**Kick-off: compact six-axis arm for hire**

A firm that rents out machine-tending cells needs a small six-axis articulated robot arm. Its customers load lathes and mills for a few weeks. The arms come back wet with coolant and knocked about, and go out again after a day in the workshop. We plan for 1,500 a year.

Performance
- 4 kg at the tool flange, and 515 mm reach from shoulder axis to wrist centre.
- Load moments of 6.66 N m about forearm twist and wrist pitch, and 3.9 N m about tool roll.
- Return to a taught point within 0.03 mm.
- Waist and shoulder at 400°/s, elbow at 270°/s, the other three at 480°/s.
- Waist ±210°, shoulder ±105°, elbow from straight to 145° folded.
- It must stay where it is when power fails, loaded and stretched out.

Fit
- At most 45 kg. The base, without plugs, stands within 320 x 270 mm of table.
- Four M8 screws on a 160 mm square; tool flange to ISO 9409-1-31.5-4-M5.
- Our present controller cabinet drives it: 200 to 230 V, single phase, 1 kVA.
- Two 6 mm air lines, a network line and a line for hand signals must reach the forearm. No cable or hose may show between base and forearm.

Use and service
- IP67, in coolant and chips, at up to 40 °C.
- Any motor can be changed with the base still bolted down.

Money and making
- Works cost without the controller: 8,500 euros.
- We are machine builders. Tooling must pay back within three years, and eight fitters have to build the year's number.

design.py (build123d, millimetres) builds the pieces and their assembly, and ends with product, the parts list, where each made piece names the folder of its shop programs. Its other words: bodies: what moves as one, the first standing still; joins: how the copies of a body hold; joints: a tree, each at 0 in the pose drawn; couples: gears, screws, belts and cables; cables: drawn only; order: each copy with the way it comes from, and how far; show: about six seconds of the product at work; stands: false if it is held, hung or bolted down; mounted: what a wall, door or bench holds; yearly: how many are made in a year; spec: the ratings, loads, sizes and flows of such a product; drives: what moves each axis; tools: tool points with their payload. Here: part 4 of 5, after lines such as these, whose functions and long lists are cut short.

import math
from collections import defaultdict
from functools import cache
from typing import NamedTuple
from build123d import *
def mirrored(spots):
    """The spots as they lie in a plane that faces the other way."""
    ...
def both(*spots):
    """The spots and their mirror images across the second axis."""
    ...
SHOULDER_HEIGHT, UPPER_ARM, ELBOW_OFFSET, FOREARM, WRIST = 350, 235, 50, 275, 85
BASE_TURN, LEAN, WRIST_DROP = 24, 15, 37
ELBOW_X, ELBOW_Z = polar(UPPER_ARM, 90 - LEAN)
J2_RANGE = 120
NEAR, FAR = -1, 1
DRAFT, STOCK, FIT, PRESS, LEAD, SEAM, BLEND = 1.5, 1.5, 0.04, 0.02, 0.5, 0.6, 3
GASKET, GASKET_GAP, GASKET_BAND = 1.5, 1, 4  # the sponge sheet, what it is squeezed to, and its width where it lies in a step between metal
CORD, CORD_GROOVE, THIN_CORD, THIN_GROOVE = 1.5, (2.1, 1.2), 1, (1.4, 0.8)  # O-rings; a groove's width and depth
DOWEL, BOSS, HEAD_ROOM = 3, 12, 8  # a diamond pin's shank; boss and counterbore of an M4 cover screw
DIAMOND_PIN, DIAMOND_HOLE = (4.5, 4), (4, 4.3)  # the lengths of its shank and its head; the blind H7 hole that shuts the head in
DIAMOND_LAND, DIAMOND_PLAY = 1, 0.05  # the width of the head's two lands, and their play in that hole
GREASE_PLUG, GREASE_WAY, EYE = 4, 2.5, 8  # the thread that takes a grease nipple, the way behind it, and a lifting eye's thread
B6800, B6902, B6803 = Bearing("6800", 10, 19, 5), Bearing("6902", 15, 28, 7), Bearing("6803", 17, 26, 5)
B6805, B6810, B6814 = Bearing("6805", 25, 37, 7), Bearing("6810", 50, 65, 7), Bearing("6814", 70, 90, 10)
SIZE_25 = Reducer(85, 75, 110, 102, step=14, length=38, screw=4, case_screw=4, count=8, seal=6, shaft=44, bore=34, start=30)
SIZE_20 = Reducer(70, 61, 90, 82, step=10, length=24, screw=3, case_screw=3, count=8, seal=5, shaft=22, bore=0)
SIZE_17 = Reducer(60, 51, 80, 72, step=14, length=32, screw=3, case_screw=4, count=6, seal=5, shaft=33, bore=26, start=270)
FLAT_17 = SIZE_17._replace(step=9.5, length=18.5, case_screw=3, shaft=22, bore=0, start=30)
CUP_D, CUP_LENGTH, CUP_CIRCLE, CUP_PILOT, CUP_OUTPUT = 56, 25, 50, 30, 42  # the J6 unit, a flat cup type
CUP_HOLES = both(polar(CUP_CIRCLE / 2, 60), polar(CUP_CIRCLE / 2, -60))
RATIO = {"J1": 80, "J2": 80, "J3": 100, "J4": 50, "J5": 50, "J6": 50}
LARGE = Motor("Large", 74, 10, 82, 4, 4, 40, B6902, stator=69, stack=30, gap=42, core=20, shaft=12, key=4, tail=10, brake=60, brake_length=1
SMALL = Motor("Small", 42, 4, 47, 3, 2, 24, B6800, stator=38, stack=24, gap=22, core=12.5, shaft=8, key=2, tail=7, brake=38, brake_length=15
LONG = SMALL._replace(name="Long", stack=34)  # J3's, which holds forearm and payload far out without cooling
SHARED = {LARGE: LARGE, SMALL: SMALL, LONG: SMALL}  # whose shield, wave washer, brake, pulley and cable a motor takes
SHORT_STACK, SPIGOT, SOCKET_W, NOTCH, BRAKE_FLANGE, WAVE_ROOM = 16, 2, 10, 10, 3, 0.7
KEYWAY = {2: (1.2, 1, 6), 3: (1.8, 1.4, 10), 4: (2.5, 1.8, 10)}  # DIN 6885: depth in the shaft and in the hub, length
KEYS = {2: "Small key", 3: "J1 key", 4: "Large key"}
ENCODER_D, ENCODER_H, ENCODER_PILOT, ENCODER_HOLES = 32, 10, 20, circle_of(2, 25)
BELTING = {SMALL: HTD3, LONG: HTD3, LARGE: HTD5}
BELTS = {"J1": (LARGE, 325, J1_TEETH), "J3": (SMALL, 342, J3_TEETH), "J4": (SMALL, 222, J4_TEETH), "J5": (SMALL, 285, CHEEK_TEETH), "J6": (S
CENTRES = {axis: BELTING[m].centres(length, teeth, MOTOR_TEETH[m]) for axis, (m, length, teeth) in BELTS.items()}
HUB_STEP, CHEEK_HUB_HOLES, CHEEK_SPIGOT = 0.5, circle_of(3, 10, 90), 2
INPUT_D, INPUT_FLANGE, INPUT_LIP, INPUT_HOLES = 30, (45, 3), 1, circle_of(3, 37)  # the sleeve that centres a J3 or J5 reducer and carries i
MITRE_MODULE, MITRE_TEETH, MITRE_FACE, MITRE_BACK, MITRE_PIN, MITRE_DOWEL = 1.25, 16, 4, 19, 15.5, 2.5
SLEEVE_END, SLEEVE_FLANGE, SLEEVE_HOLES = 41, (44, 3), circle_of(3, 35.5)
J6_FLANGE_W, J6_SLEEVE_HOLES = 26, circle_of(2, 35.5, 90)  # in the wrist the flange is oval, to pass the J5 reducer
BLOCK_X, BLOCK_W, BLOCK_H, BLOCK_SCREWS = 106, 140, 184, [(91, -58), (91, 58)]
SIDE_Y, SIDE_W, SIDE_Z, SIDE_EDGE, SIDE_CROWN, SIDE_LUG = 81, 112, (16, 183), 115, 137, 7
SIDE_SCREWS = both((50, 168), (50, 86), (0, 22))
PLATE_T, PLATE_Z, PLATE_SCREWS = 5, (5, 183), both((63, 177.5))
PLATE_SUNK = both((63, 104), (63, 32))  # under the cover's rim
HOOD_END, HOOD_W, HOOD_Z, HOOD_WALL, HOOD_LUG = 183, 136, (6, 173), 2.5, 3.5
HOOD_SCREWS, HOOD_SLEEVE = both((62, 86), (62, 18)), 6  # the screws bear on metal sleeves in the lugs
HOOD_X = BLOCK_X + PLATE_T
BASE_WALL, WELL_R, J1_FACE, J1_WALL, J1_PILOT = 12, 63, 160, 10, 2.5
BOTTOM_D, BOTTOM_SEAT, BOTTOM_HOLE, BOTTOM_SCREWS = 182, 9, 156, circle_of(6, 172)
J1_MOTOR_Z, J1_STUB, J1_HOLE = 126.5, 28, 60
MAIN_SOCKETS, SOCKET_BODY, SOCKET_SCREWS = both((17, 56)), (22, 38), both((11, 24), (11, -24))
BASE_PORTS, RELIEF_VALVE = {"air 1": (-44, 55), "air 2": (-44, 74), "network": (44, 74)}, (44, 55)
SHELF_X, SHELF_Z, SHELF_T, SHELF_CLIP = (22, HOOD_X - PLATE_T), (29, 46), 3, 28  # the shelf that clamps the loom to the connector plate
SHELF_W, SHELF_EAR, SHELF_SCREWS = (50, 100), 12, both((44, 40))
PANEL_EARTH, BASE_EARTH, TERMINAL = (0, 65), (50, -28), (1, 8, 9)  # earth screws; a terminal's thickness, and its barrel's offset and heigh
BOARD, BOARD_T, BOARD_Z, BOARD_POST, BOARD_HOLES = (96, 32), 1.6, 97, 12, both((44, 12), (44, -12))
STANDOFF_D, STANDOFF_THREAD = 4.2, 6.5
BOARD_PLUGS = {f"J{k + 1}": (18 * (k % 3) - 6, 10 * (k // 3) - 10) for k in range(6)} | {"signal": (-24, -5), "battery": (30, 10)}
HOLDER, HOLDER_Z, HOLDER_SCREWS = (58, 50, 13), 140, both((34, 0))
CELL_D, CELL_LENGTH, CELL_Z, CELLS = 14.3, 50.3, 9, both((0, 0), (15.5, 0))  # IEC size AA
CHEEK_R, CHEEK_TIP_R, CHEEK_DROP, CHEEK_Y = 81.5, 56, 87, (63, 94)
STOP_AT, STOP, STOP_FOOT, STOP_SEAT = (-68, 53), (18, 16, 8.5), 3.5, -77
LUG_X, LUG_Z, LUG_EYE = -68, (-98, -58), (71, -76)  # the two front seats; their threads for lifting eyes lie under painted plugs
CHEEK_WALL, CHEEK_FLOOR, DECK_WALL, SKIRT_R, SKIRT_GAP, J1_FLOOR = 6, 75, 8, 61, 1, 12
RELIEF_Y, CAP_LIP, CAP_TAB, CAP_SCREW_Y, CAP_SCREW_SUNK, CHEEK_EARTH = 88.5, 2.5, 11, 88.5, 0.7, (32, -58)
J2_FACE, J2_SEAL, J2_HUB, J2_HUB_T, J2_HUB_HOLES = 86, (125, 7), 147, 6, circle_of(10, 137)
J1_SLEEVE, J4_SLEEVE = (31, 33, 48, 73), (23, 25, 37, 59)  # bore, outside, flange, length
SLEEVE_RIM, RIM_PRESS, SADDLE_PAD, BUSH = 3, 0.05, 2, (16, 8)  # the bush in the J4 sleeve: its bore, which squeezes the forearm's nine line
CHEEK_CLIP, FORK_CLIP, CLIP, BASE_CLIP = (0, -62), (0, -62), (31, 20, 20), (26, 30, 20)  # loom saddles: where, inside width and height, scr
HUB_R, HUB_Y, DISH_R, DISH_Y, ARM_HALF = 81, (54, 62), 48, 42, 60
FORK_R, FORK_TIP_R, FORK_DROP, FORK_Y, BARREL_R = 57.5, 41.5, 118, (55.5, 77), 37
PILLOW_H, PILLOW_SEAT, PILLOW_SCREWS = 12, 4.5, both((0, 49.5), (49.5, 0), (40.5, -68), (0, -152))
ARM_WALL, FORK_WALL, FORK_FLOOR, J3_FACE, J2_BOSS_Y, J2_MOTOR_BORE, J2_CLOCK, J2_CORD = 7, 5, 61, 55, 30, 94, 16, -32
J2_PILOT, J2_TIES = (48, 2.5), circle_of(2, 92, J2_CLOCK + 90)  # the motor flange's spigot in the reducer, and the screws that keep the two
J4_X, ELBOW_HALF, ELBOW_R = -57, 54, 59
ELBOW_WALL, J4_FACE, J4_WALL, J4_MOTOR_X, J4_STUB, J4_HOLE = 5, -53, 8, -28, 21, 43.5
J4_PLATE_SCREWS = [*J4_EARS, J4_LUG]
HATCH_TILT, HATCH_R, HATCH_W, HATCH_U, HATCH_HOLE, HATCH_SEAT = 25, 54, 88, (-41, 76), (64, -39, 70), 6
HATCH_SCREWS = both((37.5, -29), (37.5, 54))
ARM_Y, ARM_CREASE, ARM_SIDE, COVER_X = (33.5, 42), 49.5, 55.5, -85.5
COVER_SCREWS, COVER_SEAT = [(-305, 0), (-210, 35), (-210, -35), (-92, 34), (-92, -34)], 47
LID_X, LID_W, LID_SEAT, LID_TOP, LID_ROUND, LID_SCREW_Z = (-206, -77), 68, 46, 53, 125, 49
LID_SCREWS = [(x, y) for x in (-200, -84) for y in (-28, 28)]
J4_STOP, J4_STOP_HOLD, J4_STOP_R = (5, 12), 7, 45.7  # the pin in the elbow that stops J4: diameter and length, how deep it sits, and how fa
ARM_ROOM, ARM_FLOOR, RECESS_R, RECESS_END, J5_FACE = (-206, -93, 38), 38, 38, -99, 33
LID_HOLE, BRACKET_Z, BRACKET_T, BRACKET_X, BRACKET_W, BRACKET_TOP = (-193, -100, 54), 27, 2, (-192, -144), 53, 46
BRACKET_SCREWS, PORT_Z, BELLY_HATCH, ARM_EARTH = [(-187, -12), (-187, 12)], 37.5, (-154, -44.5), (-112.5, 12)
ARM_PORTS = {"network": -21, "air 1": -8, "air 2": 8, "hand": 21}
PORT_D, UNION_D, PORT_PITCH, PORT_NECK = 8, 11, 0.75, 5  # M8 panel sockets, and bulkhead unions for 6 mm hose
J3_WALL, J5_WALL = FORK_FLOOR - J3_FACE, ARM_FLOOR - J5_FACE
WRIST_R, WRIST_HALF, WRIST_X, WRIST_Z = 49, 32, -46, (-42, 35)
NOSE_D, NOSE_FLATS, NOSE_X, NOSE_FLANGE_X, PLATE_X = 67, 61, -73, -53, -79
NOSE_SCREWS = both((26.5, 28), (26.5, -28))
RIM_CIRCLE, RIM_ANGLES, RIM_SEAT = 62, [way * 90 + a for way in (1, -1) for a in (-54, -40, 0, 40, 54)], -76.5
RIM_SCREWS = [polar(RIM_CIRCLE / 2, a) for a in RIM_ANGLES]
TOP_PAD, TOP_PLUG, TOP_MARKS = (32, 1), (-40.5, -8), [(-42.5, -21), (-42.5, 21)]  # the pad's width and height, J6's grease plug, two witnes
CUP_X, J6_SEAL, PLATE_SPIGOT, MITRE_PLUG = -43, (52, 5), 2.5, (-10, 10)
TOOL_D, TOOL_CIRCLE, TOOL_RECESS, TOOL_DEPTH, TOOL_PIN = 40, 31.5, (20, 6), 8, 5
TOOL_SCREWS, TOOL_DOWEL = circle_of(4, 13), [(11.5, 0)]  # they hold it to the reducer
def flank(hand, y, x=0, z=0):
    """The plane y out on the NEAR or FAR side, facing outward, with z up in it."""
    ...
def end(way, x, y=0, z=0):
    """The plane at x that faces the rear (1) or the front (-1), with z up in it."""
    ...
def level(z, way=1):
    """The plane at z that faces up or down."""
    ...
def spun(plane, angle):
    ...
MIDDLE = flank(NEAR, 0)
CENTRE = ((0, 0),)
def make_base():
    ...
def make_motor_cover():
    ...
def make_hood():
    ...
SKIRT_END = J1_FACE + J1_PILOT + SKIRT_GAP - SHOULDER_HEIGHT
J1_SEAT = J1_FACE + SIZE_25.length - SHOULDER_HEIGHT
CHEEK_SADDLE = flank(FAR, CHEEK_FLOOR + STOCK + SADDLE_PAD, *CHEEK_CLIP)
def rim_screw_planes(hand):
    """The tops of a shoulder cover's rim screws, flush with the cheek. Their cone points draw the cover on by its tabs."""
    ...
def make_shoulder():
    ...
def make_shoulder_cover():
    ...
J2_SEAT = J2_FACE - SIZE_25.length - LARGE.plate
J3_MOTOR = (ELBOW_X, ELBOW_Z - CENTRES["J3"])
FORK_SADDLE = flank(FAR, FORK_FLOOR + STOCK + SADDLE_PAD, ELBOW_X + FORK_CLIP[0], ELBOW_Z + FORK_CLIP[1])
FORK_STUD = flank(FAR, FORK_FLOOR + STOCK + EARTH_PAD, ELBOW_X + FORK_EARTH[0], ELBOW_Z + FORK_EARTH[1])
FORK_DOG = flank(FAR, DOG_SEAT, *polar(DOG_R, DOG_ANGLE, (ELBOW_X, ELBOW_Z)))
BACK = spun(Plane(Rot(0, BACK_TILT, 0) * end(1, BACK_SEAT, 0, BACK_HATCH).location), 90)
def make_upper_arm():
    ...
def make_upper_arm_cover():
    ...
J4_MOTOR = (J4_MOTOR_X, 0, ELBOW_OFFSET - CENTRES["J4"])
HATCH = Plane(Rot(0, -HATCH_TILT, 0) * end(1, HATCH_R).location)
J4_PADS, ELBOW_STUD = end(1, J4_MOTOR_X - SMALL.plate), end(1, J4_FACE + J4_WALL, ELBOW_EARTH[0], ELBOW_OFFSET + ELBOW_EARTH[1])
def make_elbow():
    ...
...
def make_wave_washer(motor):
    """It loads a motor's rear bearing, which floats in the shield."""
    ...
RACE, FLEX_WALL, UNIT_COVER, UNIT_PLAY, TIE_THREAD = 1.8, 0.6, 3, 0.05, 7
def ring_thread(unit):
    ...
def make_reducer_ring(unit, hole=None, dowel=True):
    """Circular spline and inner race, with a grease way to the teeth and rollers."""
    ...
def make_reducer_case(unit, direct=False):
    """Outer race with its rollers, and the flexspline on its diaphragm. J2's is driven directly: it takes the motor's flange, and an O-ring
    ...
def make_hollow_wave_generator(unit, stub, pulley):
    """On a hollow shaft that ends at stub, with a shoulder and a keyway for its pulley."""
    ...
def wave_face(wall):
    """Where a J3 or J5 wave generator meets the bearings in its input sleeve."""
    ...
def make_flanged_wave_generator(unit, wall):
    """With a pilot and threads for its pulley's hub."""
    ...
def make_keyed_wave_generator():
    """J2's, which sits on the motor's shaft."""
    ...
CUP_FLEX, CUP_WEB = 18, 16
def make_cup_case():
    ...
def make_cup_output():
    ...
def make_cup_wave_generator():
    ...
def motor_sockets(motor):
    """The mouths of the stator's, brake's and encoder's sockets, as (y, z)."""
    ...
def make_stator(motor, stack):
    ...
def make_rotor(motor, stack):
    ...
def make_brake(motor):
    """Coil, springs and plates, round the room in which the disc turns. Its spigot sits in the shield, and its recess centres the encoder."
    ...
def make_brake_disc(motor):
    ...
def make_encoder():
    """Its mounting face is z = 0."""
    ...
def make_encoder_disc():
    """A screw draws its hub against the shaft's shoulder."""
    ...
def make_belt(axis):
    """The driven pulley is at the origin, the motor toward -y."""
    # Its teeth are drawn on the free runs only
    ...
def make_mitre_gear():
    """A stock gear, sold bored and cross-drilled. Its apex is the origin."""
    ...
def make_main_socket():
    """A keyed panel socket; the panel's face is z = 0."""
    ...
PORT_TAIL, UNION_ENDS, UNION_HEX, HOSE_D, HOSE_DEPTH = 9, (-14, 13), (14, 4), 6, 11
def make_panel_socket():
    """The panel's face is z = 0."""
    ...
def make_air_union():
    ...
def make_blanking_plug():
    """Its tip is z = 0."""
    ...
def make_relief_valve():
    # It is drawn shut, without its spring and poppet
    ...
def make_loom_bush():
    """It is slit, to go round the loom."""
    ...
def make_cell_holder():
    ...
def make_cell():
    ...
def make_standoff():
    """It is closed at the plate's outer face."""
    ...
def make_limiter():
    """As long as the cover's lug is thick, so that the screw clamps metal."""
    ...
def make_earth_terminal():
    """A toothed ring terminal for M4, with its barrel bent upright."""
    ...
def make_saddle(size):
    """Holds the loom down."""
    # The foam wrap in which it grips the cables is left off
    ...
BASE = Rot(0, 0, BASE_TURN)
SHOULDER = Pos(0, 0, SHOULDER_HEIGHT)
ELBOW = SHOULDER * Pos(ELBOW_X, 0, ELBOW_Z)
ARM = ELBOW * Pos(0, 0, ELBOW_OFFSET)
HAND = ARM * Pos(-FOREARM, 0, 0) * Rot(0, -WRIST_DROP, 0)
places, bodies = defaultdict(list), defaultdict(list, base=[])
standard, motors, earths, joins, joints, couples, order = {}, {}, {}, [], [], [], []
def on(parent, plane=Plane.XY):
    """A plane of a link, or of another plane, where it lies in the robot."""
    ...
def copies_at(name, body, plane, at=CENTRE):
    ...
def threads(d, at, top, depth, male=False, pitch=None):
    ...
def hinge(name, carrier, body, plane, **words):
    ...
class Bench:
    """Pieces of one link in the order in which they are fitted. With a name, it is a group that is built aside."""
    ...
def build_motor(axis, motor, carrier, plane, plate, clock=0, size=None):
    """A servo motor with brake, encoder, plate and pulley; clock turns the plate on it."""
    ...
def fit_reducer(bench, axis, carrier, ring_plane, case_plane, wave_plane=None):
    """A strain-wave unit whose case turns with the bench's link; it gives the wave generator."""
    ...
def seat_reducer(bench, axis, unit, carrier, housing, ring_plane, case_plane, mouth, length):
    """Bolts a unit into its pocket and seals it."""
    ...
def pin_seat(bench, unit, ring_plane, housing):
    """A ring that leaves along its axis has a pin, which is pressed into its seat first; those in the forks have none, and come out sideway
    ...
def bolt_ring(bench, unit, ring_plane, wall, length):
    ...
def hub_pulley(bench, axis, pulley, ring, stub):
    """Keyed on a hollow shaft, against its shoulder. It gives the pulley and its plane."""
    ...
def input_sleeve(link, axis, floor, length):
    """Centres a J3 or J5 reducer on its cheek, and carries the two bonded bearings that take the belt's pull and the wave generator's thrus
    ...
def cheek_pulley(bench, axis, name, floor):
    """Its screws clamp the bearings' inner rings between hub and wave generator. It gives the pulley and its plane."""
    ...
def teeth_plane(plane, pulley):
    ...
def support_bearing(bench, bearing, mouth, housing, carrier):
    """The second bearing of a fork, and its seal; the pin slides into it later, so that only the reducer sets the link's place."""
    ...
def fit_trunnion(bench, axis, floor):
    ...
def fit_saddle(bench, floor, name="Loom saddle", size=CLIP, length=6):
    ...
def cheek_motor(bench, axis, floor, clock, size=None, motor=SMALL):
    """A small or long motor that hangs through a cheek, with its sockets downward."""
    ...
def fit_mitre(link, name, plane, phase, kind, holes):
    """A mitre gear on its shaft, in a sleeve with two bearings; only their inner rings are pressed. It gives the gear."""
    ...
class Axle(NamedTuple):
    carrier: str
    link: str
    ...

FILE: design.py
# Rated torques, with 4 kg at the allowed wrist moments and the forearm level:
#   J3  0.32 x 40/30 x 100 x 0.73 = 31 N m; it holds 12.6 of its own links + 10.8 + 6.66 = 30.1
#   J5  0.32 x 36/30 x 50 x 0.73 = 14 N m, and the reducer is rated 11; it holds 0.5 + 6.66 = 7.2
#   J6  0.16 x 50 x 0.7 = 5.6 N m, and the reducer bears a mean of 4.8; it holds 3.9 + 0.13 of seal drag
AXES = {
    "J1": Axle("base", "shoulder", Plane.XY.offset(J1_FACE), (-240, 240), -BASE_TURN, 400, 70, 175),
    "J2": Axle("shoulder", "upper arm", on(SHOULDER, MIDDLE), (-J2_RANGE, J2_RANGE), -LEAN, 400, 70, 175),
    "J3": Axle("upper arm", "elbow", on(ELBOW, MIDDLE), (0, 161), 90 + LEAN, 300, 31, 80),
    "J4": Axle("elbow", "forearm", on(ARM, end(-1, J4_X)), (-165, 165), 0, 540, 14, 42),
    "J5": Axle("forearm", "wrist", on(HAND, MIDDLE), (-120, 120), WRIST_DROP, 623, 11, 23),
    "J6": Axle("wrist", "flange", on(HAND, end(-1, NOSE_X)), (-360, 360), 0, 720, 4.7, 12),
}
for axis_name, axle in AXES.items():
    hinge(axis_name, axle.carrier, axle.link, axle.plane, range=[limit - axle.pose for limit in axle.limits])
joints[1]["after"] = {"J1": BASE_TURN - 90, "J3": -100}
UP = Vector(0, 0, 1)


def build_waist(line):
    """J1: the shoulder with its reducer goes on the base, and the motor comes in through the side window."""
    base, ring, bench = line.fit("Base", on(BASE)), on(BASE, level(J1_FACE, -1)), Bench("shoulder", "shoulder")
    pin_seat(line, SIZE_25, ring, base)
    shoulder = bench.fit("Shoulder", on(SHOULDER))
    bench.fit("J1 cable sleeve", on(SHOULDER, level(J1_SEAT, -1)), travel=120, press=shoulder)
    seat_reducer(bench, "J1", SIZE_25, "base", shoulder, ring, level(J1_FACE, -1), on(SHOULDER, level(SKIRT_END, -1)), 30)
    pulley, hub = hub_pulley(bench, "J1", J1_PULLEY, ring, J1_STUB)
    bench.screw("Plug", EYE, 8, on(SHOULDER, end(-1, LUG_X + 0.7)), both(LUG_EYE))
    line.take(bench, UP, 100)
    bolt_ring(line, SIZE_25, ring, J1_WALL, 16)
    face = spun(on(BASE, Plane((0, CENTRES["J1"], J1_MOTOR_Z))), 180)
    line.take(build_motor("J1", LARGE, "base", face, "J1 motor plate"), -face.y_dir, 120)
    line.belt("J1", spun(teeth_plane(hub, J1_PULLEY), 180), pulley, "J1 input")
    line.screw("Locking", 5, 12, on(face, level(0, -1)), J1_PLATE_EARS)
    line.earth("base", spun(on(BASE, Plane(level(J1_FACE - J1_WALL, -1).location * Pos(*BASE_EARTH))), 180))
    return shoulder


def build_shoulder(line, shoulder):
    """J2: the upper arm is lowered into the fork; trunnion and drive come in from the two sides."""
    line.body, bench = "shoulder", Bench("upper arm", "upper arm")
    line.fit("Stop block", on(SHOULDER, Plane((*STOP_AT, STOP_SEAT))))
    line.screw("Locking", 5, 12, on(SHOULDER, level(STOP_SEAT + STOP_FOOT)), [STOP_AT])
    arm = bench.fit("Upper arm", on(SHOULDER))
    support_bearing(bench, B6814, on(SHOULDER, flank(FAR, HUB_Y[1])), arm, "shoulder")
    line.take(bench, UP, 200)
    fit_trunnion(line, "J2", on(SHOULDER, flank(FAR, CHEEK_FLOOR)))
    ring, floor, turn = on(SHOULDER, flank(NEAR, J2_FACE)), on(SHOULDER, flank(NEAR, CHEEK_FLOOR)), J2_CLOCK - 90
    drive = build_motor("J2", LARGE, "upper arm", spun(on(SHOULDER, flank(NEAR, J2_SEAT)), turn), "J2 motor flange", -turn)
    fit_reducer(drive, "J2", "shoulder", ring, ring, spun(ring, turn))
    drive.screw("Locking", 4, 10, ring.offset(stub_length(LARGE) + 3.3 - SIZE_25.length), body="J2 motor")
    drive.screw("Sunk", 3, 10, on(ring, level(-SIZE_25.length - LARGE.plate, -1)), mirrored(J2_TIES))
    drive.o_ring(SIZE_25.case - 2, THIN_CORD, ring.offset(J2_CORD + THIN_GROOVE[1] / 2))
    line.take(drive, ring.z_dir, 160)
    line.screw("Cap", 4, 35, ring.offset(-SIZE_25.step), SIZE_25.case_holes, "upper arm")
    line.seal(SIZE_25.case, *J2_SEAL, on(SHOULDER, flank(FAR, -CHEEK_Y[0] - 1)), shoulder, -1)
    line.o_ring(SIZE_25.ring - 4, THIN_CORD, ring)
    hub = Bench("shoulder", "J2 hub")
    pin_seat(hub, SIZE_25, ring, hub.fit("J2 hub", floor))
    line.take(hub, floor.z_dir)
    bolt_ring(line, SIZE_25, ring, J2_HUB_T, 12)
    line.screw("Cap", 4, 12, floor.offset(J2_HUB_T), J2_HUB_HOLES)


def build_wrist():
    """J6 with its mitre gear and the tool flange, and J5's reducer. It gives the bench and the gear."""
    bench, axis, phase = Bench("wrist", "wrist"), on(HAND, end(-1, 0)), 180 / MITRE_TEETH
    wrist, cup, face, nose = bench.fit("Wrist", on(HAND)), axis.offset(-CUP_X), axis.offset(WRIST), axis.offset(-NOSE_X)
    gear = fit_mitre(bench, "J6 input", spun(axis, 180), phase, "J6 sleeve", J6_SLEEVE_HOLES)
    _, output, wave = bench.unit(axis.z_dir, ("J6 circular spline", "wrist", cup), ("J6 flexspline", "flange", cup), ("J6 wave generator", "J6 input", spun(cup, 180 + phase)))
    couples.append({"follows": "J6 input", "drive": "J6", "ratio": -RATIO["J6"], "between": [wave, output], "unit": True})
    bench.screw("Cap", 3, 30, cup.offset(CUP_LENGTH - 1), CUP_HOLES)
    bench.screw("Button", 3, 8, axis.offset(SLEEVE_END + stub_length(SMALL) + 2.3), body="J6 input")
    flange = Bench("flange", "tool flange")
    flange.clocking_pin(on(face, level(-TOOL_LENGTH - TOOL_SPIGOT, -1)), mirrored(TOOL_DOWEL), flange.fit("Tool flange", face))
    bench.take(flange, axis.z_dir)
    bench.screw("Sealing", 3, 12, face.offset(-TOOL_SEAT), TOOL_SCREWS, "flange")
    bench.o_ring(CUP_D, THIN_CORD, axis.offset(THIN_GROOVE[1] - WRIST_X))
    bench.fit("Nose ring", on(HAND), way=axis.z_dir)
    bench.screw("Cap", 3, 12, axis.offset(-NOSE_FLANGE_X), NOSE_SCREWS)
    front = Bench("wrist", "seal plate")
    front.seal(TOOL_D, *J6_SEAL, nose.offset(J6_SEAL[1] - PLATE_SPIGOT), front.fit("Seal plate", nose), -1)
    bench.take(front, axis.z_dir)  # bedded in flange sealant, since the land is too narrow for a gasket
    bench.screw("Cap", 2.5, 10, axis.offset(-RIM_SEAT), RIM_SCREWS)
    bench.screw("Sunk", GREASE_PLUG, 8, on(HAND, level(PAD_Z)), [TOP_PLUG])
    bench.screw("Set", GREASE_PLUG, 4, on(HAND, level(BELLY_Z + 2, -1)), mirrored([MITRE_PLUG]))
    seat_reducer(bench, "J5", FLAT_17, "forearm", wrist, on(ARM, flank(NEAR, J5_FACE, -FOREARM)), on(HAND, flank(NEAR, J5_FACE)), on(HAND, flank(NEAR, WRIST_HALF)), 16)
    support_bearing(bench, B6805, on(HAND, flank(FAR, WRIST_HALF)), wrist, "forearm")
    return bench, gear


def build_forearm():
    """J5, the motors of J5 and J6, the user's ports, and J4's reducer. It gives the bench, J4's pulley and its plane."""
    bench, ring, far = Bench("forearm", "forearm"), on(ARM, flank(NEAR, J5_FACE, -FOREARM)), on(ARM, flank(FAR, 0, -FOREARM))
    arm = bench.fit("Forearm", on(ARM))
    wrist, driven_gear = build_wrist()
    bench.take(wrist, Vector(-1, 0, 0), 120)
    floor = ring.offset(J5_WALL)
    input_sleeve(bench, "J5", floor, 6)
    bench.o_ring(B6805.bore, CORD, far.offset(ARM_FLOOR))
    gear = fit_mitre(bench, "J6 cross shaft", far, -WRIST_DROP, "Mitre sleeve", SLEEVE_HOLES)
    bolt_ring(bench, FLAT_17, ring, J5_WALL, 10)
    j5_pulley, hub = cheek_pulley(bench, "J5", "Cheek pulley", floor)
    j6_pulley = bench.keyed_pulley(SMALL, spun(far, -WRIST_DROP).offset(SLEEVE_END), "J6 cross shaft")
    couples.append({"follows": "J6 cross shaft", "drive": "J6 input", "ratio": -1, "between": [gear, driven_gear]})
    bench.earth("forearm", on(ARM, ARM_STUD))
    cheek_motor(bench, "J5", on(ARM, flank(NEAR, ARM_FLOOR, MOTOR_X[NEAR])), 90)
    bench.belt("J5", spun(teeth_plane(hub, CHEEK_PULLEY), 90), j5_pulley, "J5 input")
    cheek_motor(bench, "J6", on(ARM, flank(FAR, ARM_FLOOR, MOTOR_X[FAR])), 90, "Short")
    bench.belt("J6", spun(teeth_plane(far.offset(SLEEVE_END), MOTOR_PULLEY[SMALL]), -90), j6_pulley, "J6 cross shaft")
    ports = Bench("forearm", "forearm ports")  # a valve block or outlet plate takes the lid's place when a tool needs them
    ports.fit("Service bracket", on(ARM))
    for name, y in ARM_PORTS.items():
        if "air" in name:  # plugged until a tool needs them
            union = ports.fit("Air union", on(ARM, end(1, BRACKET_X[1], y, PORT_Z)))
            ports.fit("Blanking plug", on(ARM, end(-1, BRACKET_X[1] + UNION_ENDS[0] + HOSE_DEPTH, y, PORT_Z)), snap=union)
        else:
            ports.fit("Panel socket", on(ARM, end(-1, BRACKET_X[1] - BRACKET_T, y, PORT_Z)))
    bench.take(ports, UP)
    bench.screw("Button", 3, 6, on(ARM, level(BRACKET_Z + BRACKET_T)), BRACKET_SCREWS)
    ring = on(ARM, end(1, J4_FACE))
    bench.fit("J4 cable sleeve", on(ARM, end(1, J4_SEAT)), press=arm)
    seat_reducer(bench, "J4", SIZE_17, "elbow", arm, ring, ring, on(ARM, end(1, J4_X - SEAM / 2)), 25)
    return bench, *hub_pulley(bench, "J4", J4_PULLEY, ring, J4_STUB)


def build_elbow(line):
    """J4 on the bench; then the elbow is lowered into the upper arm's fork and J3 is closed."""
    line.body, bench = "upper arm", Bench("elbow", "elbow")
    elbow, ring = bench.fit("Elbow", on(ELBOW)), on(ARM, end(1, J4_FACE))
    pin_seat(bench, SIZE_17, ring, elbow)
    bench.pin(*J4_STOP, on(ARM, end(-1, J4_X + SEAM / 2 + J4_STOP_HOLD)), [(0, J4_STOP_R)], elbow)
    forearm, pulley, hub = build_forearm()
    bench.take(forearm, -ring.z_dir)
    bolt_ring(bench, SIZE_17, ring, J4_WALL, 14)
    bench.earth("elbow", spun(on(ELBOW, ELBOW_STUD), 150))
    face = on(ELBOW, end(-1, *J4_MOTOR))
    bench.take(build_motor("J4", SMALL, "elbow", face, "J4 motor plate"), path=[(6, 0, 8), (16, 0, 12), (110, 0, 0)])
    bench.belt("J4", teeth_plane(hub, J4_PULLEY), pulley, "J4 input")
    bench.screw("Locking", 4, 10, on(ELBOW, J4_PADS.offset(SMALL.plate)), J4_PLATE_SCREWS)
    ring = on(ELBOW, flank(NEAR, J3_FACE))
    seat_reducer(bench, "J3", SIZE_20, "upper arm", elbow, ring, ring, on(ELBOW, flank(NEAR, ELBOW_HALF)), 20)
    support_bearing(bench, B6810, on(ELBOW, flank(FAR, ELBOW_HALF)), elbow, "upper arm")
    line.take(bench, UP, 150)
    fit_trunnion(line, "J3", on(ELBOW, flank(FAR, FORK_FLOOR)))
    floor = ring.offset(J3_WALL)
    input_sleeve(line, "J3", floor, 8)
    bolt_ring(line, SIZE_20, ring, J3_WALL, 12)
    line.screw("Dog", 8, 12, on(SHOULDER, FORK_DOG))
    pulley, hub = cheek_pulley(line, "J3", "J3 pulley", floor)
    cheek_motor(line, "J3", on(SHOULDER, flank(NEAR, FORK_FLOOR, *J3_MOTOR)), 0, motor=LONG)
    line.belt("J3", teeth_plane(hub, J3_PULLEY), pulley, "J3 input")


PANEL = on(BASE, end(1, HOOD_X))
BOARD_PLANE, HOLDER_PLANE = on(BASE, end(-1, HOOD_X - BOARD_POST, 0, BOARD_Z)), on(BASE, end(-1, HOOD_X - PLATE_T, 0, HOLDER_Z))


def build_panel():
    """The connector plate with sockets, ports, cells, the encoder board and the loom's clamp."""
    bench = Bench("base", "connector plate")
    plate = bench.fit("Connector plate", PANEL.offset(-PLATE_T))
    bench.fit("Standoff", BOARD_PLANE.offset(-BOARD_POST), BOARD_HOLES, way=-1, press=plate)
    for name, spot in zip(("Power socket", "Signal socket"), MAIN_SOCKETS):
        bench.fit(name, PANEL, [spot])
        bench.screw("Button", 3, 8, PANEL.offset(3), shifted(SOCKET_SCREWS, *spot))
    for name, spot in BASE_PORTS.items():
        bench.fit("Air union" if "air" in name else "Panel socket", PANEL, [spot])
    bench.fit("Relief valve", PANEL, [RELIEF_VALVE])  # the links' hollows are one room; it vents them if a hose splits
    bench.earth("plate", spun(on(BASE, end(-1, SHELF_X[1], *PANEL_EARTH)), 180))
    bench.fit("Loom shelf", on(BASE), way=-PANEL.z_dir)
    bench.screw("Locking", 4, 8, on(BASE, end(-1, SHELF_X[1] - SHELF_T)), SHELF_SCREWS)
    fit_saddle(bench, on(BASE, shelf_cuts()[0].plane), "Base saddle", BASE_CLIP, 5)
    holder = bench.fit("Cell holder", HOLDER_PLANE)
    bench.screw("Button", 3, 8, HOLDER_PLANE.offset(3), HOLDER_SCREWS)
    bench.fit("Cell", on(HOLDER_PLANE, end(1, -CELL_LENGTH / 2, 0, CELL_Z)), CELLS, way=HOLDER_PLANE.z_dir, snap=holder)
    bench.fit("Encoder board", BOARD_PLANE)
    bench.screw("Button", 3, 6, BOARD_PLANE.offset(BOARD_T), BOARD_HOLES)
    return bench

def close_covers(line):
    """With the loom threaded and plugged in, every cover goes on over its gasket."""
    line.body = "forearm"
    bush = copies_at("Loom bush", "forearm", on(ARM, end(1, J4_SEAT)))
    joins.append([line.put(bush, path=[(-24, 0, 0), (0, 0, 90)]), "J4 cable sleeve-1", "press"])
    line.service_hatch(on(ARM, BELLY))
    for side in (ARM, ARM * Rot(180, 0, 0)):
        seat = on(side, flank(NEAR, ARM_Y[1]))
        line.gasket("forearm", seat)
        line.fit("Forearm cover", on(side), way=seat.z_dir)
        line.screw("Cap", 4, 10, on(side, flank(NEAR, COVER_SEAT)), COVER_SCREWS[:1])
        line.screw("Cap", 4, 12, on(side, flank(NEAR, COVER_SEAT)), COVER_SCREWS[1:])
    line.gasket("lid", on(ARM, level(LID_SEAT - GASKET_GAP)))
    line.fit("Forearm lid", on(ARM))
    line.screw("Locking", 4, 10, on(ARM, level(LID_SCREW_Z)), LID_SCREWS)
    line.body, seat = "elbow", on(ELBOW, HATCH)
    line.gasket("elbow", seat)
    line.fit("Elbow cover", seat.offset(GASKET_GAP))
    line.screw("Cap", 4, 12, seat.offset(GASKET_GAP + HATCH_SEAT), HATCH_SCREWS)
    line.body = "upper arm"
    fit_saddle(line, on(SHOULDER, FORK_SADDLE))
    line.earth("upper arm", on(SHOULDER, FORK_STUD))
    line.service_hatch(on(SHOULDER, BACK))
    for seat in [on(ELBOW, flank(hand, FORK_Y[1])) for hand in (NEAR, FAR)]:
        line.gasket("upper arm", seat)
        line.fit("Upper arm cover", seat.offset(GASKET_GAP))
        line.screw("Cap", 4, 12, seat.offset(GASKET_GAP + PILLOW_SEAT), PILLOW_SCREWS)
    line.body = "shoulder"
    fit_saddle(line, on(SHOULDER, CHEEK_SADDLE))
    line.earth("shoulder", on(SHOULDER, flank(FAR, CHEEK_FLOOR + STOCK, *CHEEK_EARTH)))
    for hand in (NEAR, FAR):
        line.gasket("shoulder", on(SHOULDER, flank(hand, CHEEK_Y[1])))
        line.fit("Shoulder cover", on(SHOULDER, flank(hand, CHEEK_Y[1] + GASKET_GAP)))
        for mouth in rim_screw_planes(hand):
            line.screw("Cone", 4, 8, on(SHOULDER, mouth))
    line.body, side, bottom = "base", on(BASE, flank(FAR, SIDE_Y)), on(BASE, level(BOTTOM_SEAT, -1))
    line.gasket("motor cover", side)
    line.fit("Motor cover", on(BASE), way=side.z_dir)
    line.screw("Cap", 4, 16, side.offset(GASKET_GAP + SIDE_LUG + 1), SIDE_SCREWS)
    line.gasket("connector", on(BASE, end(1, BLOCK_X - GASKET_GAP)))
    line.take(build_panel(), PANEL.z_dir, 110)
    line.screw("Cap", 4, 12, PANEL, PLATE_SCREWS)
    line.screw("Sunk", 4, 12, PANEL, PLATE_SUNK)
    hood = Bench("base", "connector cover")
    hood.fit("Compression limiter", PANEL, HOOD_SCREWS, way=-1, press=hood.fit("Connector cover", on(BASE)))
    line.take(hood, PANEL.z_dir)
    line.screw("Locking", 4, 8, PANEL.offset(HOOD_LUG), HOOD_SCREWS)
    line.screw("Cap", EYE, 12, on(BASE, level(BLOCK_H)), BLOCK_SCREWS)  # they plug the threads for the lifting eyes
    line.gasket("bottom", bottom.offset(-GASKET_GAP))
    line.fit("Bottom plate", bottom)
    line.screw("Button", 4, 12, bottom.offset(PLATE_T), BOTTOM_SCREWS)


assembly_line = Bench("base")
build_shoulder(assembly_line, build_waist(assembly_line))
build_elbow(assembly_line)
close_covers(assembly_line)


# ================================================================ The loom


def spot_in(link, *xyz):
    return on(link).from_local_coords(xyz)


# The loom is a greased bundle of loose torsion-rated lines, which wind round each other in the joints. They fill 36 % of the J1 sleeve and 37 % of J4's.
# It is plugged at both ends, so that it can be drawn back for the J1 and J4 belts, which run round it.
# Saddles clamp it in base, shoulder and upper arm, and a bush in the forearm; the ties that hold each lead to its motor or bracket are left off
# Its loop in the base takes J1's twist, and lets the connector plate come out by 140 for the cells, the board and the J1 motor's screws.
# J1's two cables and the base's earth lead stay out of the bundle; each has a loop of its own, so that the plate comes out with all of them plugged in.
LOOM_Z, LOOP_X, LOOP_Z, UNDER_DECK, FORK_LOOM_Y = SHELF_Z[0] + SHELF_T + BASE_CLIP[1] / 2, -61, (28, 100), -121, 75
LOOM = [  # the corners of its middle line: the link that each goes with, its place and its radius
    ("base", spot_in(BASE, SHELF_CLIP + 15, 0, LOOM_Z), None),
    ("base", spot_in(BASE, SHELF_X[0] - 10, 0, LOOM_Z), 31),
    *[("base", spot_in(BASE, LOOP_X, 0, z), 31) for z in LOOP_Z],
    ("base", spot_in(BASE, 0, 0, LOOP_Z[1]), 28),
    ("shoulder", spot_in(SHOULDER, 0, 0, UNDER_DECK), 23),
    ("shoulder", spot_in(SHOULDER, 0, 88, UNDER_DECK), 23),
    ("shoulder", spot_in(SHOULDER, 0, 90, 2), 23),
    ("upper arm", spot_in(SHOULDER, 7, 37, 22), 26),
    ("upper arm", spot_in(SHOULDER, ELBOW_X, 21, 94), 26),
    ("upper arm", spot_in(ELBOW, 0, FORK_LOOM_Y - 0.5, -104), 23),
    ("upper arm", spot_in(ELBOW, 0, FORK_LOOM_Y + 0.5, -12), 23),
    ("elbow", spot_in(ELBOW, -2, 39, 14), 26),
    ("elbow", spot_in(ARM, 24, 0, 0), 26),
    ("forearm", spot_in(ARM, J4_SEAT, 0, 0), None),
]
POWER_CABLE, ENCODER_CABLE, SIGNAL_CABLE, EARTH_WIRE, LEAST_BEND = {LARGE: 5.8, SMALL: 4.8}, 4, 4.5, 2.5, 3  # diameters; the least radius, in diameters


def strand(across, deep, leaves):
    """One cable's corners up to where it leaves the loom; it keeps its place in the bundle round every bend."""
    side = UP
    corners = [("base", LOOM[0][1] + side * across + on(BASE).y_dir * deep, None)]
    for (last, before, _), (body, here, radius), (_, after, _) in zip(LOOM, LOOM[1 : leaves + 1], LOOM[2:]):
        side = side.rotate(Axis.Z, -BASE_TURN * ((last, body) == ("base", "shoulder")))
        into, away = (here - before).normalized(), (after - here).normalized()
        mitre, shift = (into + away).normalized(), side * across + into.cross(side) * deep
        inward = shift.dot((away - into).normalized()) / into.dot(mitre)
        corners.append((body, here + shift - into * (shift.dot(mitre) / into.dot(mitre)), radius - inward))
        side -= mitre * (2 * side.dot(mitre))
    return corners


def cable(d, finish, corners):
    """A cable along (link, corner, radius) corners; a bend without a radius is as tight as the cable allows."""
    through = [[corners[0][0], corners[0][1], (corners[1][1] - corners[0][1]).normalized()]]
    for (_, before, _), (body, here, radius), (_, after, _) in zip(corners, corners[1:], corners[2:]):
        into, away = (here - before).normalized(), (after - here).normalized()
        radius, half, inward = max(radius or 0, LEAST_BEND * d), math.radians(into.get_angle(away)) / 2, (away - into).normalized()
        reach = radius * math.tan(half)
        middle = [[body, here + inward * (radius / math.cos(half) - radius), (into + away).normalized()]] * (half > 0.4)
        through += [[body, here - into * reach, into], *middle, [body, here + away * reach, away]]
    through.append([corners[-1][0], corners[-1][1], (corners[-1][1] - corners[-2][1]).normalized()])
    return {"d": d, "finish": finish, "through": through}


def way(body, link, *corners):
    return [(body, spot_in(link, *corner), None) for corner in corners]


def out_of(body, plane, spot, rise):
    """The two corners of a cable that leaves a socket squarely."""
    return way(body, plane, (*spot, 0), (*spot, rise))


def motor_socket(axis, which, rise, aside=0):
    motor, plane, carrier = motors[axis][:3]
    y, z = motor_sockets(motor)[which]
    return out_of(carrier, on(plane, flank(FAR, y - 0.5, 0, z)), (aside, 0), rise)


class Lead(NamedTuple):
    """A line's way from the loom to its end."""

    place: tuple  # in the bundle; None if it stays out of it
    leaves: int  # the corner after which it leaves
    branch: list
    rise: float  # from its socket or terminal
    turn: float = None  # in the forearm: the x to which it runs on straight


SOCKET_BACK, BOARD_TOP, LAST = PANEL.offset(-16), BOARD_PLANE.offset(BOARD_T + 6), len(LOOM) - 2
POWER_PINS = dict(zip(("J1", "J2", "J5", "J6", "J3", "J4"), both((5.5, 13), (5.5, 0), (5.5, -13))))
EARTH_PINS = dict(zip(("plate", "shoulder", "base", "elbow", "upper arm", "forearm"), both((8, -6.5), (0, -6.5), (8, 6.5), (0, 6.5))))
POWER_LEADS = {
    "J1": Lead(None, 0, way("base", BASE, (55, 20, 72), (-62, 20, 52), (-62, 20, 91)), 25),
    "J2": Lead((10.8, -4.4), 7, way("upper arm", SHOULDER, (27, 46, -8), (54, 20, 6)), 20),
    "J3": Lead((-10.9, -1.6), 8, way("upper arm", SHOULDER, (20, 13, 55), (46, -9, 72)), 16),
    "J4": Lead((-10.9, 3.8), 11, way("elbow", ELBOW, (-14, 27, 0), (-11, 23, 36)), 9),
    "J5": Lead((-5.4, -2), LAST, way("forearm", ARM, (-128, -16, -32)), 16, -91),
    "J6": Lead((-5, 2.8), LAST, way("forearm", ARM, (-108, -12, -34)), 16, -106),
}
ENCODER_LEADS = {
    "J1": Lead(None, 0, way("base", BASE, (30, 34, 70), (5, 34, 26), (-62, 34, 26), (-62, 34, 53)), 31),
    "J2": Lead((6.4, -7.4), 7, way("upper arm", SHOULDER, (13, 68, -2), (28, 48, 8)), 13),
    "J3": Lead((-8.4, -6.8), 8, way("upper arm", SHOULDER, (35, 18, 69)), 9),
    "J4": Lead((-7.9, 7.2), 11, way("elbow", ELBOW, (-11, 24, 8), (28, 30, 14)), 19),
    "J5": Lead((-1.8, 5.9), LAST, way("forearm", ARM, (-102, 17, -22)), 14, -91),
    "J6": Lead((-2.7, -5.5), LAST, way("forearm", ARM, (-116, -15, -27)), 19, -90),
}
EARTH_LEADS = {
    "plate": Lead(None, 0, [], 14),
    "base": Lead(None, 0, way("base", BASE, (55, -45, 50), (-45, -55, 30), (-45, -55, 50), (15, -55, 60), (15, -50, 80), (-50, -36, 105)), 4),
    "shoulder": Lead((7.6, 6.6), 6, way("shoulder", SHOULDER, (23, 92, -95)), 8),
    "upper arm": Lead((10.8, 3), 10, way("upper arm", SHOULDER, (75, 78, 143), (82, 83, 160)), 7),
    "elbow": Lead((4, 7), 12, way("elbow", ELBOW, (7, 27, 29), (-14, 46, 49)), 8),
    "forearm": Lead((1.3, 6.7), LAST, [], 6, -96),
}
SERVICES = {
    "air 1": (HOSE_D, "blue plastic", Lead((2.2, -4.6), LAST, [], 11, -98)),
    "air 2": (HOSE_D, "blue plastic", Lead((0.1, 1), LAST, [], 11, -92)),
    "network": (SIGNAL_CABLE, "green rubber", Lead((5.8, -0.8), LAST, [], 14, -88)),
    "hand": (SIGNAL_CABLE, "grey rubber", Lead((4.7, 3.5), LAST, [], 14, -88)),
}


def route(lead):
    """A line's corners between its two ends."""
    # Between the connector plate and the first saddle the lines fan out and lie across each other
    corners = strand(*lead.place, lead.leaves) if lead.place else []
    if lead.turn:
        corners += way("forearm", ARM, (lead.turn, *tuple(on(ARM).to_local_coords(corners[-1][1]))[1:]))
    return corners + lead.branch


def from_socket(which, pin, rise):
    return out_of("base", SOCKET_BACK, shifted([pin], *MAIN_SOCKETS[which])[0], -rise)


def motor_cables(axis):
    """Phases, earth and brake in one cable, a short lead on to the brake, and the encoder's cable."""
    motor, power, encoder = motors[axis].motor, POWER_LEADS[axis], ENCODER_LEADS[axis]
    yield cable(POWER_CABLE[SHARED[motor]], "orange rubber", from_socket(0, POWER_PINS[axis], 12) + route(power) + motor_socket(axis, "stator", power.rise, -1.5)[::-1])
    yield cable(ENCODER_CABLE, "black rubber", out_of("base", BOARD_TOP, BOARD_PLUGS[axis], 32) + route(encoder) + motor_socket(axis, "encoder", encoder.rise)[::-1])
    drop = motor_sockets(motor)["stator"][0] - motor_sockets(motor)["brake"][0]
    yield cable(2, "black rubber", motor_socket(axis, "stator", 7.5, 3) + motor_socket(axis, "brake", 7.5 + drop, 3)[::-1])


def service_cable(name):
    (d, finish, lead), air = SERVICES[name], "air" in name
    start = out_of("base", PANEL.offset(UNION_ENDS[0] if air else -PORT_TAIL), BASE_PORTS[name], -12) if name in BASE_PORTS else from_socket(1, (0, -12), 12)
    port = on(ARM, end(1, BRACKET_X[1] + (UNION_ENDS[1] if air else PORT_TAIL - BRACKET_T), ARM_PORTS[name], PORT_Z))
    return cable(d, finish, start + route(lead) + out_of("forearm", port, (0, 0), lead.rise)[::-1])


def earth_lead(name):
    lead, (body, plane) = EARTH_LEADS[name], earths[name]
    return cable(EARTH_WIRE, "green rubber", from_socket(0, EARTH_PINS[name], 8) + route(lead) + out_of(body, plane.offset(TERMINAL[2]), (0, -TERMINAL[1]), lead.rise)[::-1])


cables = [
    *[lead for axis in AXES for lead in motor_cables(axis)],
    *map(service_cable, SERVICES),
    *map(earth_lead, EARTH_LEADS),
    cable(5, "black rubber", out_of("base", BOARD_TOP, BOARD_PLUGS["signal"], 19) + from_socket(1, (0, -2), 21)[::-1]),
    cable(2.5, "red rubber", out_of("base", BOARD_TOP, BOARD_PLUGS["battery"], 10) + out_of("base", HOLDER_PLANE.offset(HOLDER[2]), (HOLDER[0] / 2 - 2, 0), 11)[::-1]),
]


# ================================================================ The list of pieces


def made(material, finish, *names):
    return {name: {"folder": name.lower().replace(" ", "_"), "material": material, "finish": finish} for name in names}


def bought(name, material, finish, **words):
    return {"bought": name, "material": material, "finish": finish, **words}


def reducer(axis, name, grams, ring=(), flex=(), wave=()):
    parts = zip(("circular spline", "flexspline", "wave generator"), grams, (ring, flex, wave))
    return {f"{axis} {part}": bought(f"{name}, {RATIO[axis]}:1, peak {AXES[axis].peak} N m, with crossed-roller bearing and a chromed seal track", "alloy steel 42CrMo4", "steel", grams=g, threads=list(holes)) for part, g, holes in parts}


def ring_threads(unit):
    return threads(unit.screw, unit.ring_holes, 0, ring_thread(unit))


def windings(size, name, stator, rotor):
    return {f"{size} stator": bought(name, "electrical steel M270-35A", "copper", grams=stator), f"{size} rotor": bought(name, "mild steel S235", "steel", grams=rotor)}


def brake(motor, name, body, disc):
    holes = threads(2.5, ENCODER_HOLES, 6 - motor.brake_end, 6)
    return {f"{motor.name} brake": bought(name, "mild steel S235", "blackened steel", grams=body, threads=holes), f"{motor.name} brake disc": bought(name, "mild steel S235", "steel", grams=disc)}


ENCODER = "absolute encoder, 22 bit, multi-turn, 5 V 0.1 A"
PORT_THREAD, UNION_THREAD = threads(PORT_D, CENTRE, 0, PORT_NECK, True, PORT_PITCH), threads(UNION_D, CENTRE, 0, 7, True, PORT_PITCH)
pieces = {
    **made("aluminium A356", "white paint", "Base", "Motor cover", "Shoulder", "Upper arm", "Upper arm cover", "Elbow", "Elbow cover"),
    **made("aluminium A356", "white paint", "Forearm", "Forearm cover", "Forearm lid", "Wrist", "Nose ring"),
    **made("aluminium A380", "white paint", "Shoulder cover"),
    **made("PC-ABS", "black plastic", "Connector cover"),
    **made("steel C45", "nickel", "Seal plate", "Tool flange"),
    **made("steel C45", "blackened steel", "Stop block", "J2 hub", "J2 motor flange"),
    **made("steel C45", "steel", "Large motor shaft", "Small motor shaft", "Long motor shaft", "Mitre shaft"),
    **made("stainless steel 303", "steel", "J2 trunnion", "J3 trunnion", "Mitre sleeve", "J6 sleeve", "Input sleeve"),
    **made("aluminium A356", "aluminium", "Large motor housing", "Small motor housing", "Long motor housing", "Large motor shield", "Small motor shield"),
    **made("aluminium 6061-T6", "aluminium", "Large motor pulley", "Small motor pulley", "J1 pulley", "J3 pulley", "J4 pulley", "Cheek pulley"),
    **made("aluminium 6061-T6", "aluminium", "J1 cable sleeve", "J4 cable sleeve"),
    **made("aluminium 5052-H32", "white paint", "Service hatch"),
    **made("steel DC01", "zinc steel", "Large pulley flange", "Small pulley flange", "Service bracket"),
    **made("mild steel S235", "zinc steel", "J1 motor plate", "J4 motor plate", "Cheek motor plate", "Bottom plate", "Connector plate", "Loom shelf"),
    **made("foam", "light grey rubber", *[f"{which.capitalize()} gasket" for which in GASKETS]),  # soft closed-cell NBR sponge
    **made("FR4", "green", "Encoder board"),
    **reducer("J1", "hollow strain wave reducer, size 25", (650, 840, 380), ring_threads(SIZE_25)),
    **reducer("J2", "strain wave reducer, size 25", (680, 840, 450), ring_threads(SIZE_25), threads(3, J2_TIES, TIE_THREAD - SIZE_25.length, TIE_THREAD)),
    **reducer("J3", "strain wave reducer, size 20", (300, 370, 150), ring_threads(SIZE_20), wave=threads(3, CHEEK_HUB_HOLES, wave_face(J3_WALL) - CHEEK_SPIGOT, TIE_THREAD)),
    **reducer("J4", "hollow strain wave reducer, size 17", (320, 380, 140), ring_threads(SIZE_17)),
    **reducer("J5", "flat strain wave reducer, size 17", (160, 210, 80), ring_threads(FLAT_17), wave=threads(3, CHEEK_HUB_HOLES, wave_face(J5_WALL) - CHEEK_SPIGOT, TIE_THREAD)),
    **reducer("J6", "cup strain wave reducer, size 14", (210, 90, 40), flex=threads(3, TOOL_SCREWS, CUP_LENGTH - TOOL_SPIGOT, CUP_LENGTH - TOOL_SPIGOT - CUP_WEB)),
    **windings("Large", "frameless AC servo motor 200 V 400 W, 1.3 N m, to 6700 rpm", 560, 200),
    **windings("Small", "frameless AC servo motor 200 V 100 W, 0.32 N m, to 6700 rpm", 145, 35),
    **windings("Long", "frameless AC servo motor, long stack, 200 V 100 W, 0.32 N m, to 6700 rpm", 200, 52),
    **windings("Short", "frameless AC servo motor 200 V 50 W, 0.16 N m, to 6700 rpm", 100, 21),
    **brake(LARGE, "spring-applied brake 24 V 8 W, 1.9 N m", 390, 40),
    **brake(SMALL, "spring-applied brake 24 V 6 W, 0.48 N m", 120, 15),
    "Encoder": bought(ENCODER, "PBT-GF30", "black plastic", grams=15),
    "Encoder disc": bought(ENCODER, "aluminium 6061-T6", "aluminium", grams=2),
    **{f"{axis} belt": bought(f"toothed belt HTD {length}-{BELTING[m].pitch}M-{BELTING[m].width}", "rubber CR", "black rubber") for axis, (m, length, _) in BELTS.items()},
    **{name: bought(f"parallel key DIN 6885 A {size} x {size} x {KEYWAY[size][2]}", "steel C45", "steel") for size, name in KEYS.items()},
    **{f"{m.name} wave washer": bought(f"wave spring washer {m.bearing.d - 0.4:g} x {m.bearing.d - 4.4:g}, 1.6 high when free", "spring steel", "steel") for m in (LARGE, SMALL)},
    "Diamond pin": bought(f"diamond locating pin, hardened, press-fit shank {DOWEL} x {DIAMOND_PIN[0]}, head {DIAMOND_HOLE[0] - DIAMOND_PLAY:g} x {DIAMOND_PIN[1]}", "tool steel O1", "steel"),
    "Mitre gear": bought(f"mitre gear, module {MITRE_MODULE}, {MITRE_TEETH} teeth, hardened", "case-hardening steel 16MnCr5", "blackened steel"),
    "Power socket": bought("keyed panel socket with plug-in back and flange seal, 42 poles, 400 V 10 A, IP67", "PBT-GF30", "black plastic", grams=45),
    "Signal socket": bought("keyed panel socket with plug-in back and flange seal, 50 poles, 50 V 2 A, IP67", "PBT-GF30", "black plastic", grams=45),
    "Panel socket": bought("keyed M8 panel socket with plug-in back and sealing ring, 30 V 1.5 A, IP67", "brass C360", "nickel", grams=7, threads=PORT_THREAD),
    "Air union": bought("push-in bulkhead union for 6 mm hose, M11 x 0.75, with sealing ring, 1 MPa", "brass C360", "nickel", grams=14, threads=UNION_THREAD),
    "Blanking plug": bought("blanking plug for a 6 mm push-in fitting", "acetal (POM)", "white plastic"),
    "Relief valve": bought("enclosure relief valve M11 x 0.75 with sealing ring, opens at 0.01 MPa, IP67", "brass C360", "nickel", grams=12, threads=UNION_THREAD),
    "Cell holder": bought("holder for three AA cells, with a lead for each", "PP", "black plastic", grams=18),
    "Cell": bought("lithium cell ER6, 3.6 V 2 Ah, size AA", "stainless steel 304", "purple paint", grams=17),
    "Standoff": bought(f"blind self-clinching standoff M3 x {BOARD_POST}", "free-cutting steel 11SMnPb30", "zinc steel", threads=threads(3, CENTRE, BOARD_POST, STANDOFF_THREAD)),
    "Compression limiter": bought(f"knurled compression limiter sleeve for M4, {HOOD_SLEEVE} x {HOOD_LUG}", "brass C360", "nickel"),
    "Earth terminal": bought("toothed ring terminal M4, angled, for 0.75 mm2 earth wire", "brass C260", "tin"),
    **{name: bought(f"cable saddle {size[0]} x {size[1]}", "PA6", "black plastic") for name, size in (("Loom saddle", CLIP), ("Base saddle", BASE_CLIP))},
    "Loom bush": bought(f"slit cable bush for a {J4_SLEEVE[0]} mm bore, {BUSH[0]} inside", "rubber NBR", "black rubber"),
    **standard,
}


def copies(name, piece):
    return [place * piece for place in places[name]]


if __name__ == "__main__":
    assembly = Compound(children=[
        *copies("Base", make_base()),  # Base
        *copies("Motor cover", make_motor_cover()),  # Motor cover
        *copies("Shoulder", make_shoulder()),  # Shoulder
        *copies("Upper arm", make_upper_arm()),  # Upper arm
        *copies("Upper arm cover", make_upper_arm_cover()),  # Upper arm cover
        *copies("Elbow", make_elbow()),  # Elbow
        *copies("Elbow cover", make_elbow_cover()),  # Elbow cover
        *copies("Forearm", make_forearm()),  # Forearm
        *copies("Forearm cover", make_forearm_cover()),  # Forearm cover
        *copies("Forearm lid", make_forearm_lid()),  # Forearm lid
        *copies("Wrist", make_wrist()),  # Wrist
        *copies("Nose ring", make_nose_ring()),  # Nose ring
        *copies("Shoulder cover", make_shoulder_cover()),  # Shoulder cover
        *copies("Connector cover", make_hood()),  # Connector cover
        *copies("Seal plate", make_seal_plate()),  # Seal plate
        *copies("Tool flange", make_tool_flange()),  # Tool flange
        *copies("Stop block", make_stop_block()),  # Stop block
        *copies("J2 hub", make_j2_hub()),  # J2 hub
        *copies("J2 motor flange", make_j2_flange()),  # J2 motor flange
        *copies("Large motor shaft", make_large_motor_shaft()),  # Large motor shaft
        *copies("Small motor shaft", make_small_motor_shaft()),  # Small motor shaft
        *copies("Long motor shaft", make_long_motor_shaft()),  # Long motor shaft
        *copies("Mitre shaft", make_mitre_shaft()),  # Mitre shaft
        *copies("J2 trunnion", make_j2_trunnion()),  # J2 trunnion
        *copies("J3 trunnion", make_j3_trunnion()),  # J3 trunnion
        *copies("Mitre sleeve", make_mitre_sleeve()),  # Mitre sleeve
        *copies("J6 sleeve", make_j6_sleeve()),  # J6 sleeve
        *copies("Input sleeve", make_input_sleeve()),  # Input sleeve
        *copies("Large motor housing", make_large_motor_housing()),  # Large motor housing
        *copies("Small motor housing", make_small_motor_housing()),  # Small motor housing
        *copies("Long motor housing", make_long_motor_housing()),  # Long motor housing
        *copies("Large motor shield", make_large_motor_shield()),  # Large motor shield
        *copies("Small motor shield", make_small_motor_shield()),  # Small motor shield
        *copies("Large motor pulley", make_large_motor_pulley()),  # Large motor pulley
        *copies("Small motor pulley", make_small_motor_pulley()),  # Small motor pulley
        *copies("J1 pulley", make_j1_pulley()),  # J1 pulley
        *copies("J3 pulley", make_j3_pulley()),  # J3 pulley
        *copies("J4 pulley", make_j4_pulley()),  # J4 pulley
        *copies("Cheek pulley", make_cheek_pulley()),  # Cheek pulley
        *copies("J1 cable sleeve", make_j1_sleeve()),  # J1 cable sleeve
        *copies("J4 cable sleeve", make_j4_sleeve()),  # J4 cable sleeve
        *copies("Service hatch", make_service_hatch()),  # Service hatch
        *copies("Large pulley flange", make_large_pulley_flange()),  # Large pulley flange
        *copies("Small pulley flange", make_small_pulley_flange()),  # Small pulley flange
        *copies("Service bracket", make_service_bracket()),  # Service bracket
        *copies("J1 motor plate", make_j1_motor_plate()),  # J1 motor plate
        *copies("J4 motor plate", make_j4_motor_plate()),  # J4 motor plate
        *copies("Cheek motor plate", make_cheek_motor_plate()),  # Cheek motor plate
        *copies("Bottom plate", make_bottom_plate()),  # Bottom plate
        *copies("Connector plate", make_connector_plate()),  # Connector plate
        *copies("Loom shelf", make_loom_shelf()),  # Loom shelf
        *copies("Bottom gasket", make_gasket("bottom")),  # Bottom gasket
        *copies("Motor cover gasket", make_gasket("motor cover")),  # Motor cover gasket
        *copies("Connector gasket", make_gasket("connector")),  # Connector gasket
        *copies("Upper arm gasket", make_gasket("upper arm")),  # Upper arm gasket
        *copies("Elbow gasket", make_gasket("elbow")),  # Elbow gasket
        *copies("Forearm gasket", make_gasket("forearm")),  # Forearm gasket
        *copies("Lid gasket", make_gasket("lid")),  # Lid gasket
        *copies("Service gasket", make_gasket("service")),  # Service gasket
        *copies("Shoulder gasket", make_gasket("shoulder")),  # Shoulder gasket
        *copies("Encoder board", make_encoder_board()),  # Encoder board
        *copies("J1 circular spline", make_reducer_ring(SIZE_25)),  # J1 circular spline
        *copies("J1 flexspline", make_reducer_case(SIZE_25)),  # J1 flexspline
        *copies("J1 wave generator", make_hollow_wave_generator(SIZE_25, J1_STUB, J1_PULLEY)),  # J1 wave generator
        *copies("J2 circular spline", make_reducer_ring(SIZE_25, hole=9)),  # J2 circular spline
        *copies("J2 flexspline", make_reducer_case(SIZE_25, direct=True)),  # J2 flexspline
        *copies("J2 wave generator", make_keyed_wave_generator()),  # J2 wave generator
        *copies("J3 circular spline", make_reducer_ring(SIZE_20, hole=INPUT_D, dowel=False)),  # J3 circular spline
        *copies("J3 flexspline", make_reducer_case(SIZE_20)),  # J3 flexspline
        *copies("J3 wave generator", make_flanged_wave_generator(SIZE_20, J3_WALL)),  # J3 wave generator
        *copies("J4 circular spline", make_reducer_ring(SIZE_17)),  # J4 circular spline
        *copies("J4 flexspline", make_reducer_case(SIZE_17)),  # J4 flexspline
        *copies("J4 wave generator", make_hollow_wave_generator(SIZE_17, J4_STUB, J4_PULLEY)),  # J4 wave generator
        *copies("J5 circular spline", make_reducer_ring(FLAT_17, hole=INPUT_D, dowel=False)),  # J5 circular spline
        *copies("J5 flexspline", make_reducer_case(FLAT_17)),  # J5 flexspline
        *copies("J5 wave generator", make_flanged_wave_generator(FLAT_17, J5_WALL)),  # J5 wave generator
        *copies("J6 circular spline", make_cup_case()),  # J6 circular spline
        *copies("J6 flexspline", make_cup_output()),  # J6 flexspline
        *copies("J6 wave generator", make_cup_wave_generator()),  # J6 wave generator
        *copies("Large stator", make_stator(LARGE, LARGE.stack)),  # Large stator
        *copies("Large rotor", make_rotor(LARGE, LARGE.stack)),  # Large rotor
        *copies("Small stator", make_stator(SMALL, SMALL.stack)),  # Small stator
        *copies("Small rotor", make_rotor(SMALL, SMALL.stack)),  # Small rotor
        *copies("Long stator", make_stator(LONG, LONG.stack)),  # Long stator
        *copies("Long rotor", make_rotor(LONG, LONG.stack)),  # Long rotor
        *copies("Short stator", make_stator(SMALL, SHORT_STACK)),  # Short stator
        *copies("Short rotor", make_rotor(SMALL, SHORT_STACK)),  # Short rotor
        *copies("Large brake", make_brake(LARGE)),  # Large brake
        *copies("Large brake disc", make_brake_disc(LARGE)),  # Large brake disc
        *copies("Small brake", make_brake(SMALL)),  # Small brake
        *copies("Small brake disc", make_brake_disc(SMALL)),  # Small brake disc
        *copies("Encoder", make_encoder()),  # Encoder
        *copies("Encoder disc", make_encoder_disc()),  # Encoder disc
        *copies("J1 belt", make_belt("J1")),  # J1 belt
        *copies("J3 belt", make_belt("J3")),  # J3 belt
        *copies("J4 belt", make_belt("J4")),  # J4 belt
        *copies("J5 belt", make_belt("J5")),  # J5 belt
        *copies("J6 belt", make_belt("J6")),  # J6 belt
        *copies("Large key", make_key(LARGE.key)),  # Large key
        *copies("Small key", make_key(SMALL.key)),  # Small key
        *copies("J1 key", make_key(J1_PULLEY.key)),  # J1 key
        *copies("Large wave washer", make_wave_washer(LARGE)),  # Large wave washer
        *copies("Small wave washer", make_wave_washer(SMALL)),  # Small wave washer

        *copies("Mitre gear", make_mitre_gear()),  # Mitre gear
        *copies("Power socket", make_main_socket()),  # Power socket
        *copies("Signal socket", make_main_socket()),  # Signal socket
        *copies("Panel socket", make_panel_socket()),  # Panel socket
        *copies("Air union", make_air_union()),  # Air union
        *copies("Blanking plug", make_blanking_plug()),  # Blanking plug
        *copies("Relief valve", make_relief_valve()),  # Relief valve
        *copies("Cell holder", make_cell_holder()),  # Cell holder
        *copies("Cell", make_cell()),  # Cell
        *copies("Standoff", make_standoff()),  # Standoff
        *copies("Compression limiter", make_limiter()),  # Compression limiter
        *copies("Earth terminal", make_earth_terminal()),  # Earth terminal
        *copies("Loom saddle", make_saddle(CLIP)),  # Loom saddle
        *copies("Base saddle", make_saddle(BASE_CLIP)),  # Base saddle
        *copies("Loom bush", make_loom_bush()),  # Loom bush
        *copies("Bearing 6800 inner ring", make_ring(B6800, outer=False)),  # Bearing 6800 inner ring
        *copies("Bearing 6800 outer ring", make_ring(B6800, outer=True)),  # Bearing 6800 outer ring
        *copies("Bearing 6803 inner ring", make_ring(B6803, outer=False)),  # Bearing 6803 inner ring
        *copies("Bearing 6803 outer ring", make_ring(B6803, outer=True)),  # Bearing 6803 outer ring
        *copies("Bearing 6805 inner ring", make_ring(B6805, outer=False)),  # Bearing 6805 inner ring
        *copies("Bearing 6805 outer ring", make_ring(B6805, outer=True)),  # Bearing 6805 outer ring
        *copies("Bearing 6810 inner ring", make_ring(B6810, outer=False)),  # Bearing 6810 inner ring
        *copies("Bearing 6810 outer ring", make_ring(B6810, outer=True)),  # Bearing 6810 outer ring
        *copies("Bearing 6814 inner ring", make_ring(B6814, outer=False)),  # Bearing 6814 inner ring
        *copies("Bearing 6814 outer ring", make_ring(B6814, outer=True)),  # Bearing 6814 outer ring
        *copies("Bearing 6902 inner ring", make_ring(B6902, outer=False)),  # Bearing 6902 inner ring
        *copies("Bearing 6902 outer ring", make_ring(B6902, outer=True)),  # Bearing 6902 outer ring
        *copies("Button screw M3x5", make_button_screw(3, 5)),  # Button screw M3x5
        *copies("Button screw M3x6", make_button_screw(3, 6)),  # Button screw M3x6
        *copies("Button screw M3x8", make_button_screw(3, 8)),  # Button screw M3x8
        *copies("Button screw M4x6", make_button_screw(4, 6)),  # Button screw M4x6
        *copies("Button screw M4x12", make_button_screw(4, 12)),  # Button screw M4x12
        *copies("Cap screw M2.5x6", make_cap_screw(2.5, 6)),  # Cap screw M2.5x6
        *copies("Cap screw M2.5x10", make_cap_screw(2.5, 10)),  # Cap screw M2.5x10
        *copies("Cap screw M3x10", make_cap_screw(3, 10)),  # Cap screw M3x10
        *copies("Cap screw M3x12", make_cap_screw(3, 12)),  # Cap screw M3x12
        *copies("Cap screw M3x14", make_cap_screw(3, 14)),  # Cap screw M3x14
        *copies("Cap screw M3x16", make_cap_screw(3, 16)),  # Cap screw M3x16
        *copies("Cap screw M3x20", make_cap_screw(3, 20)),  # Cap screw M3x20
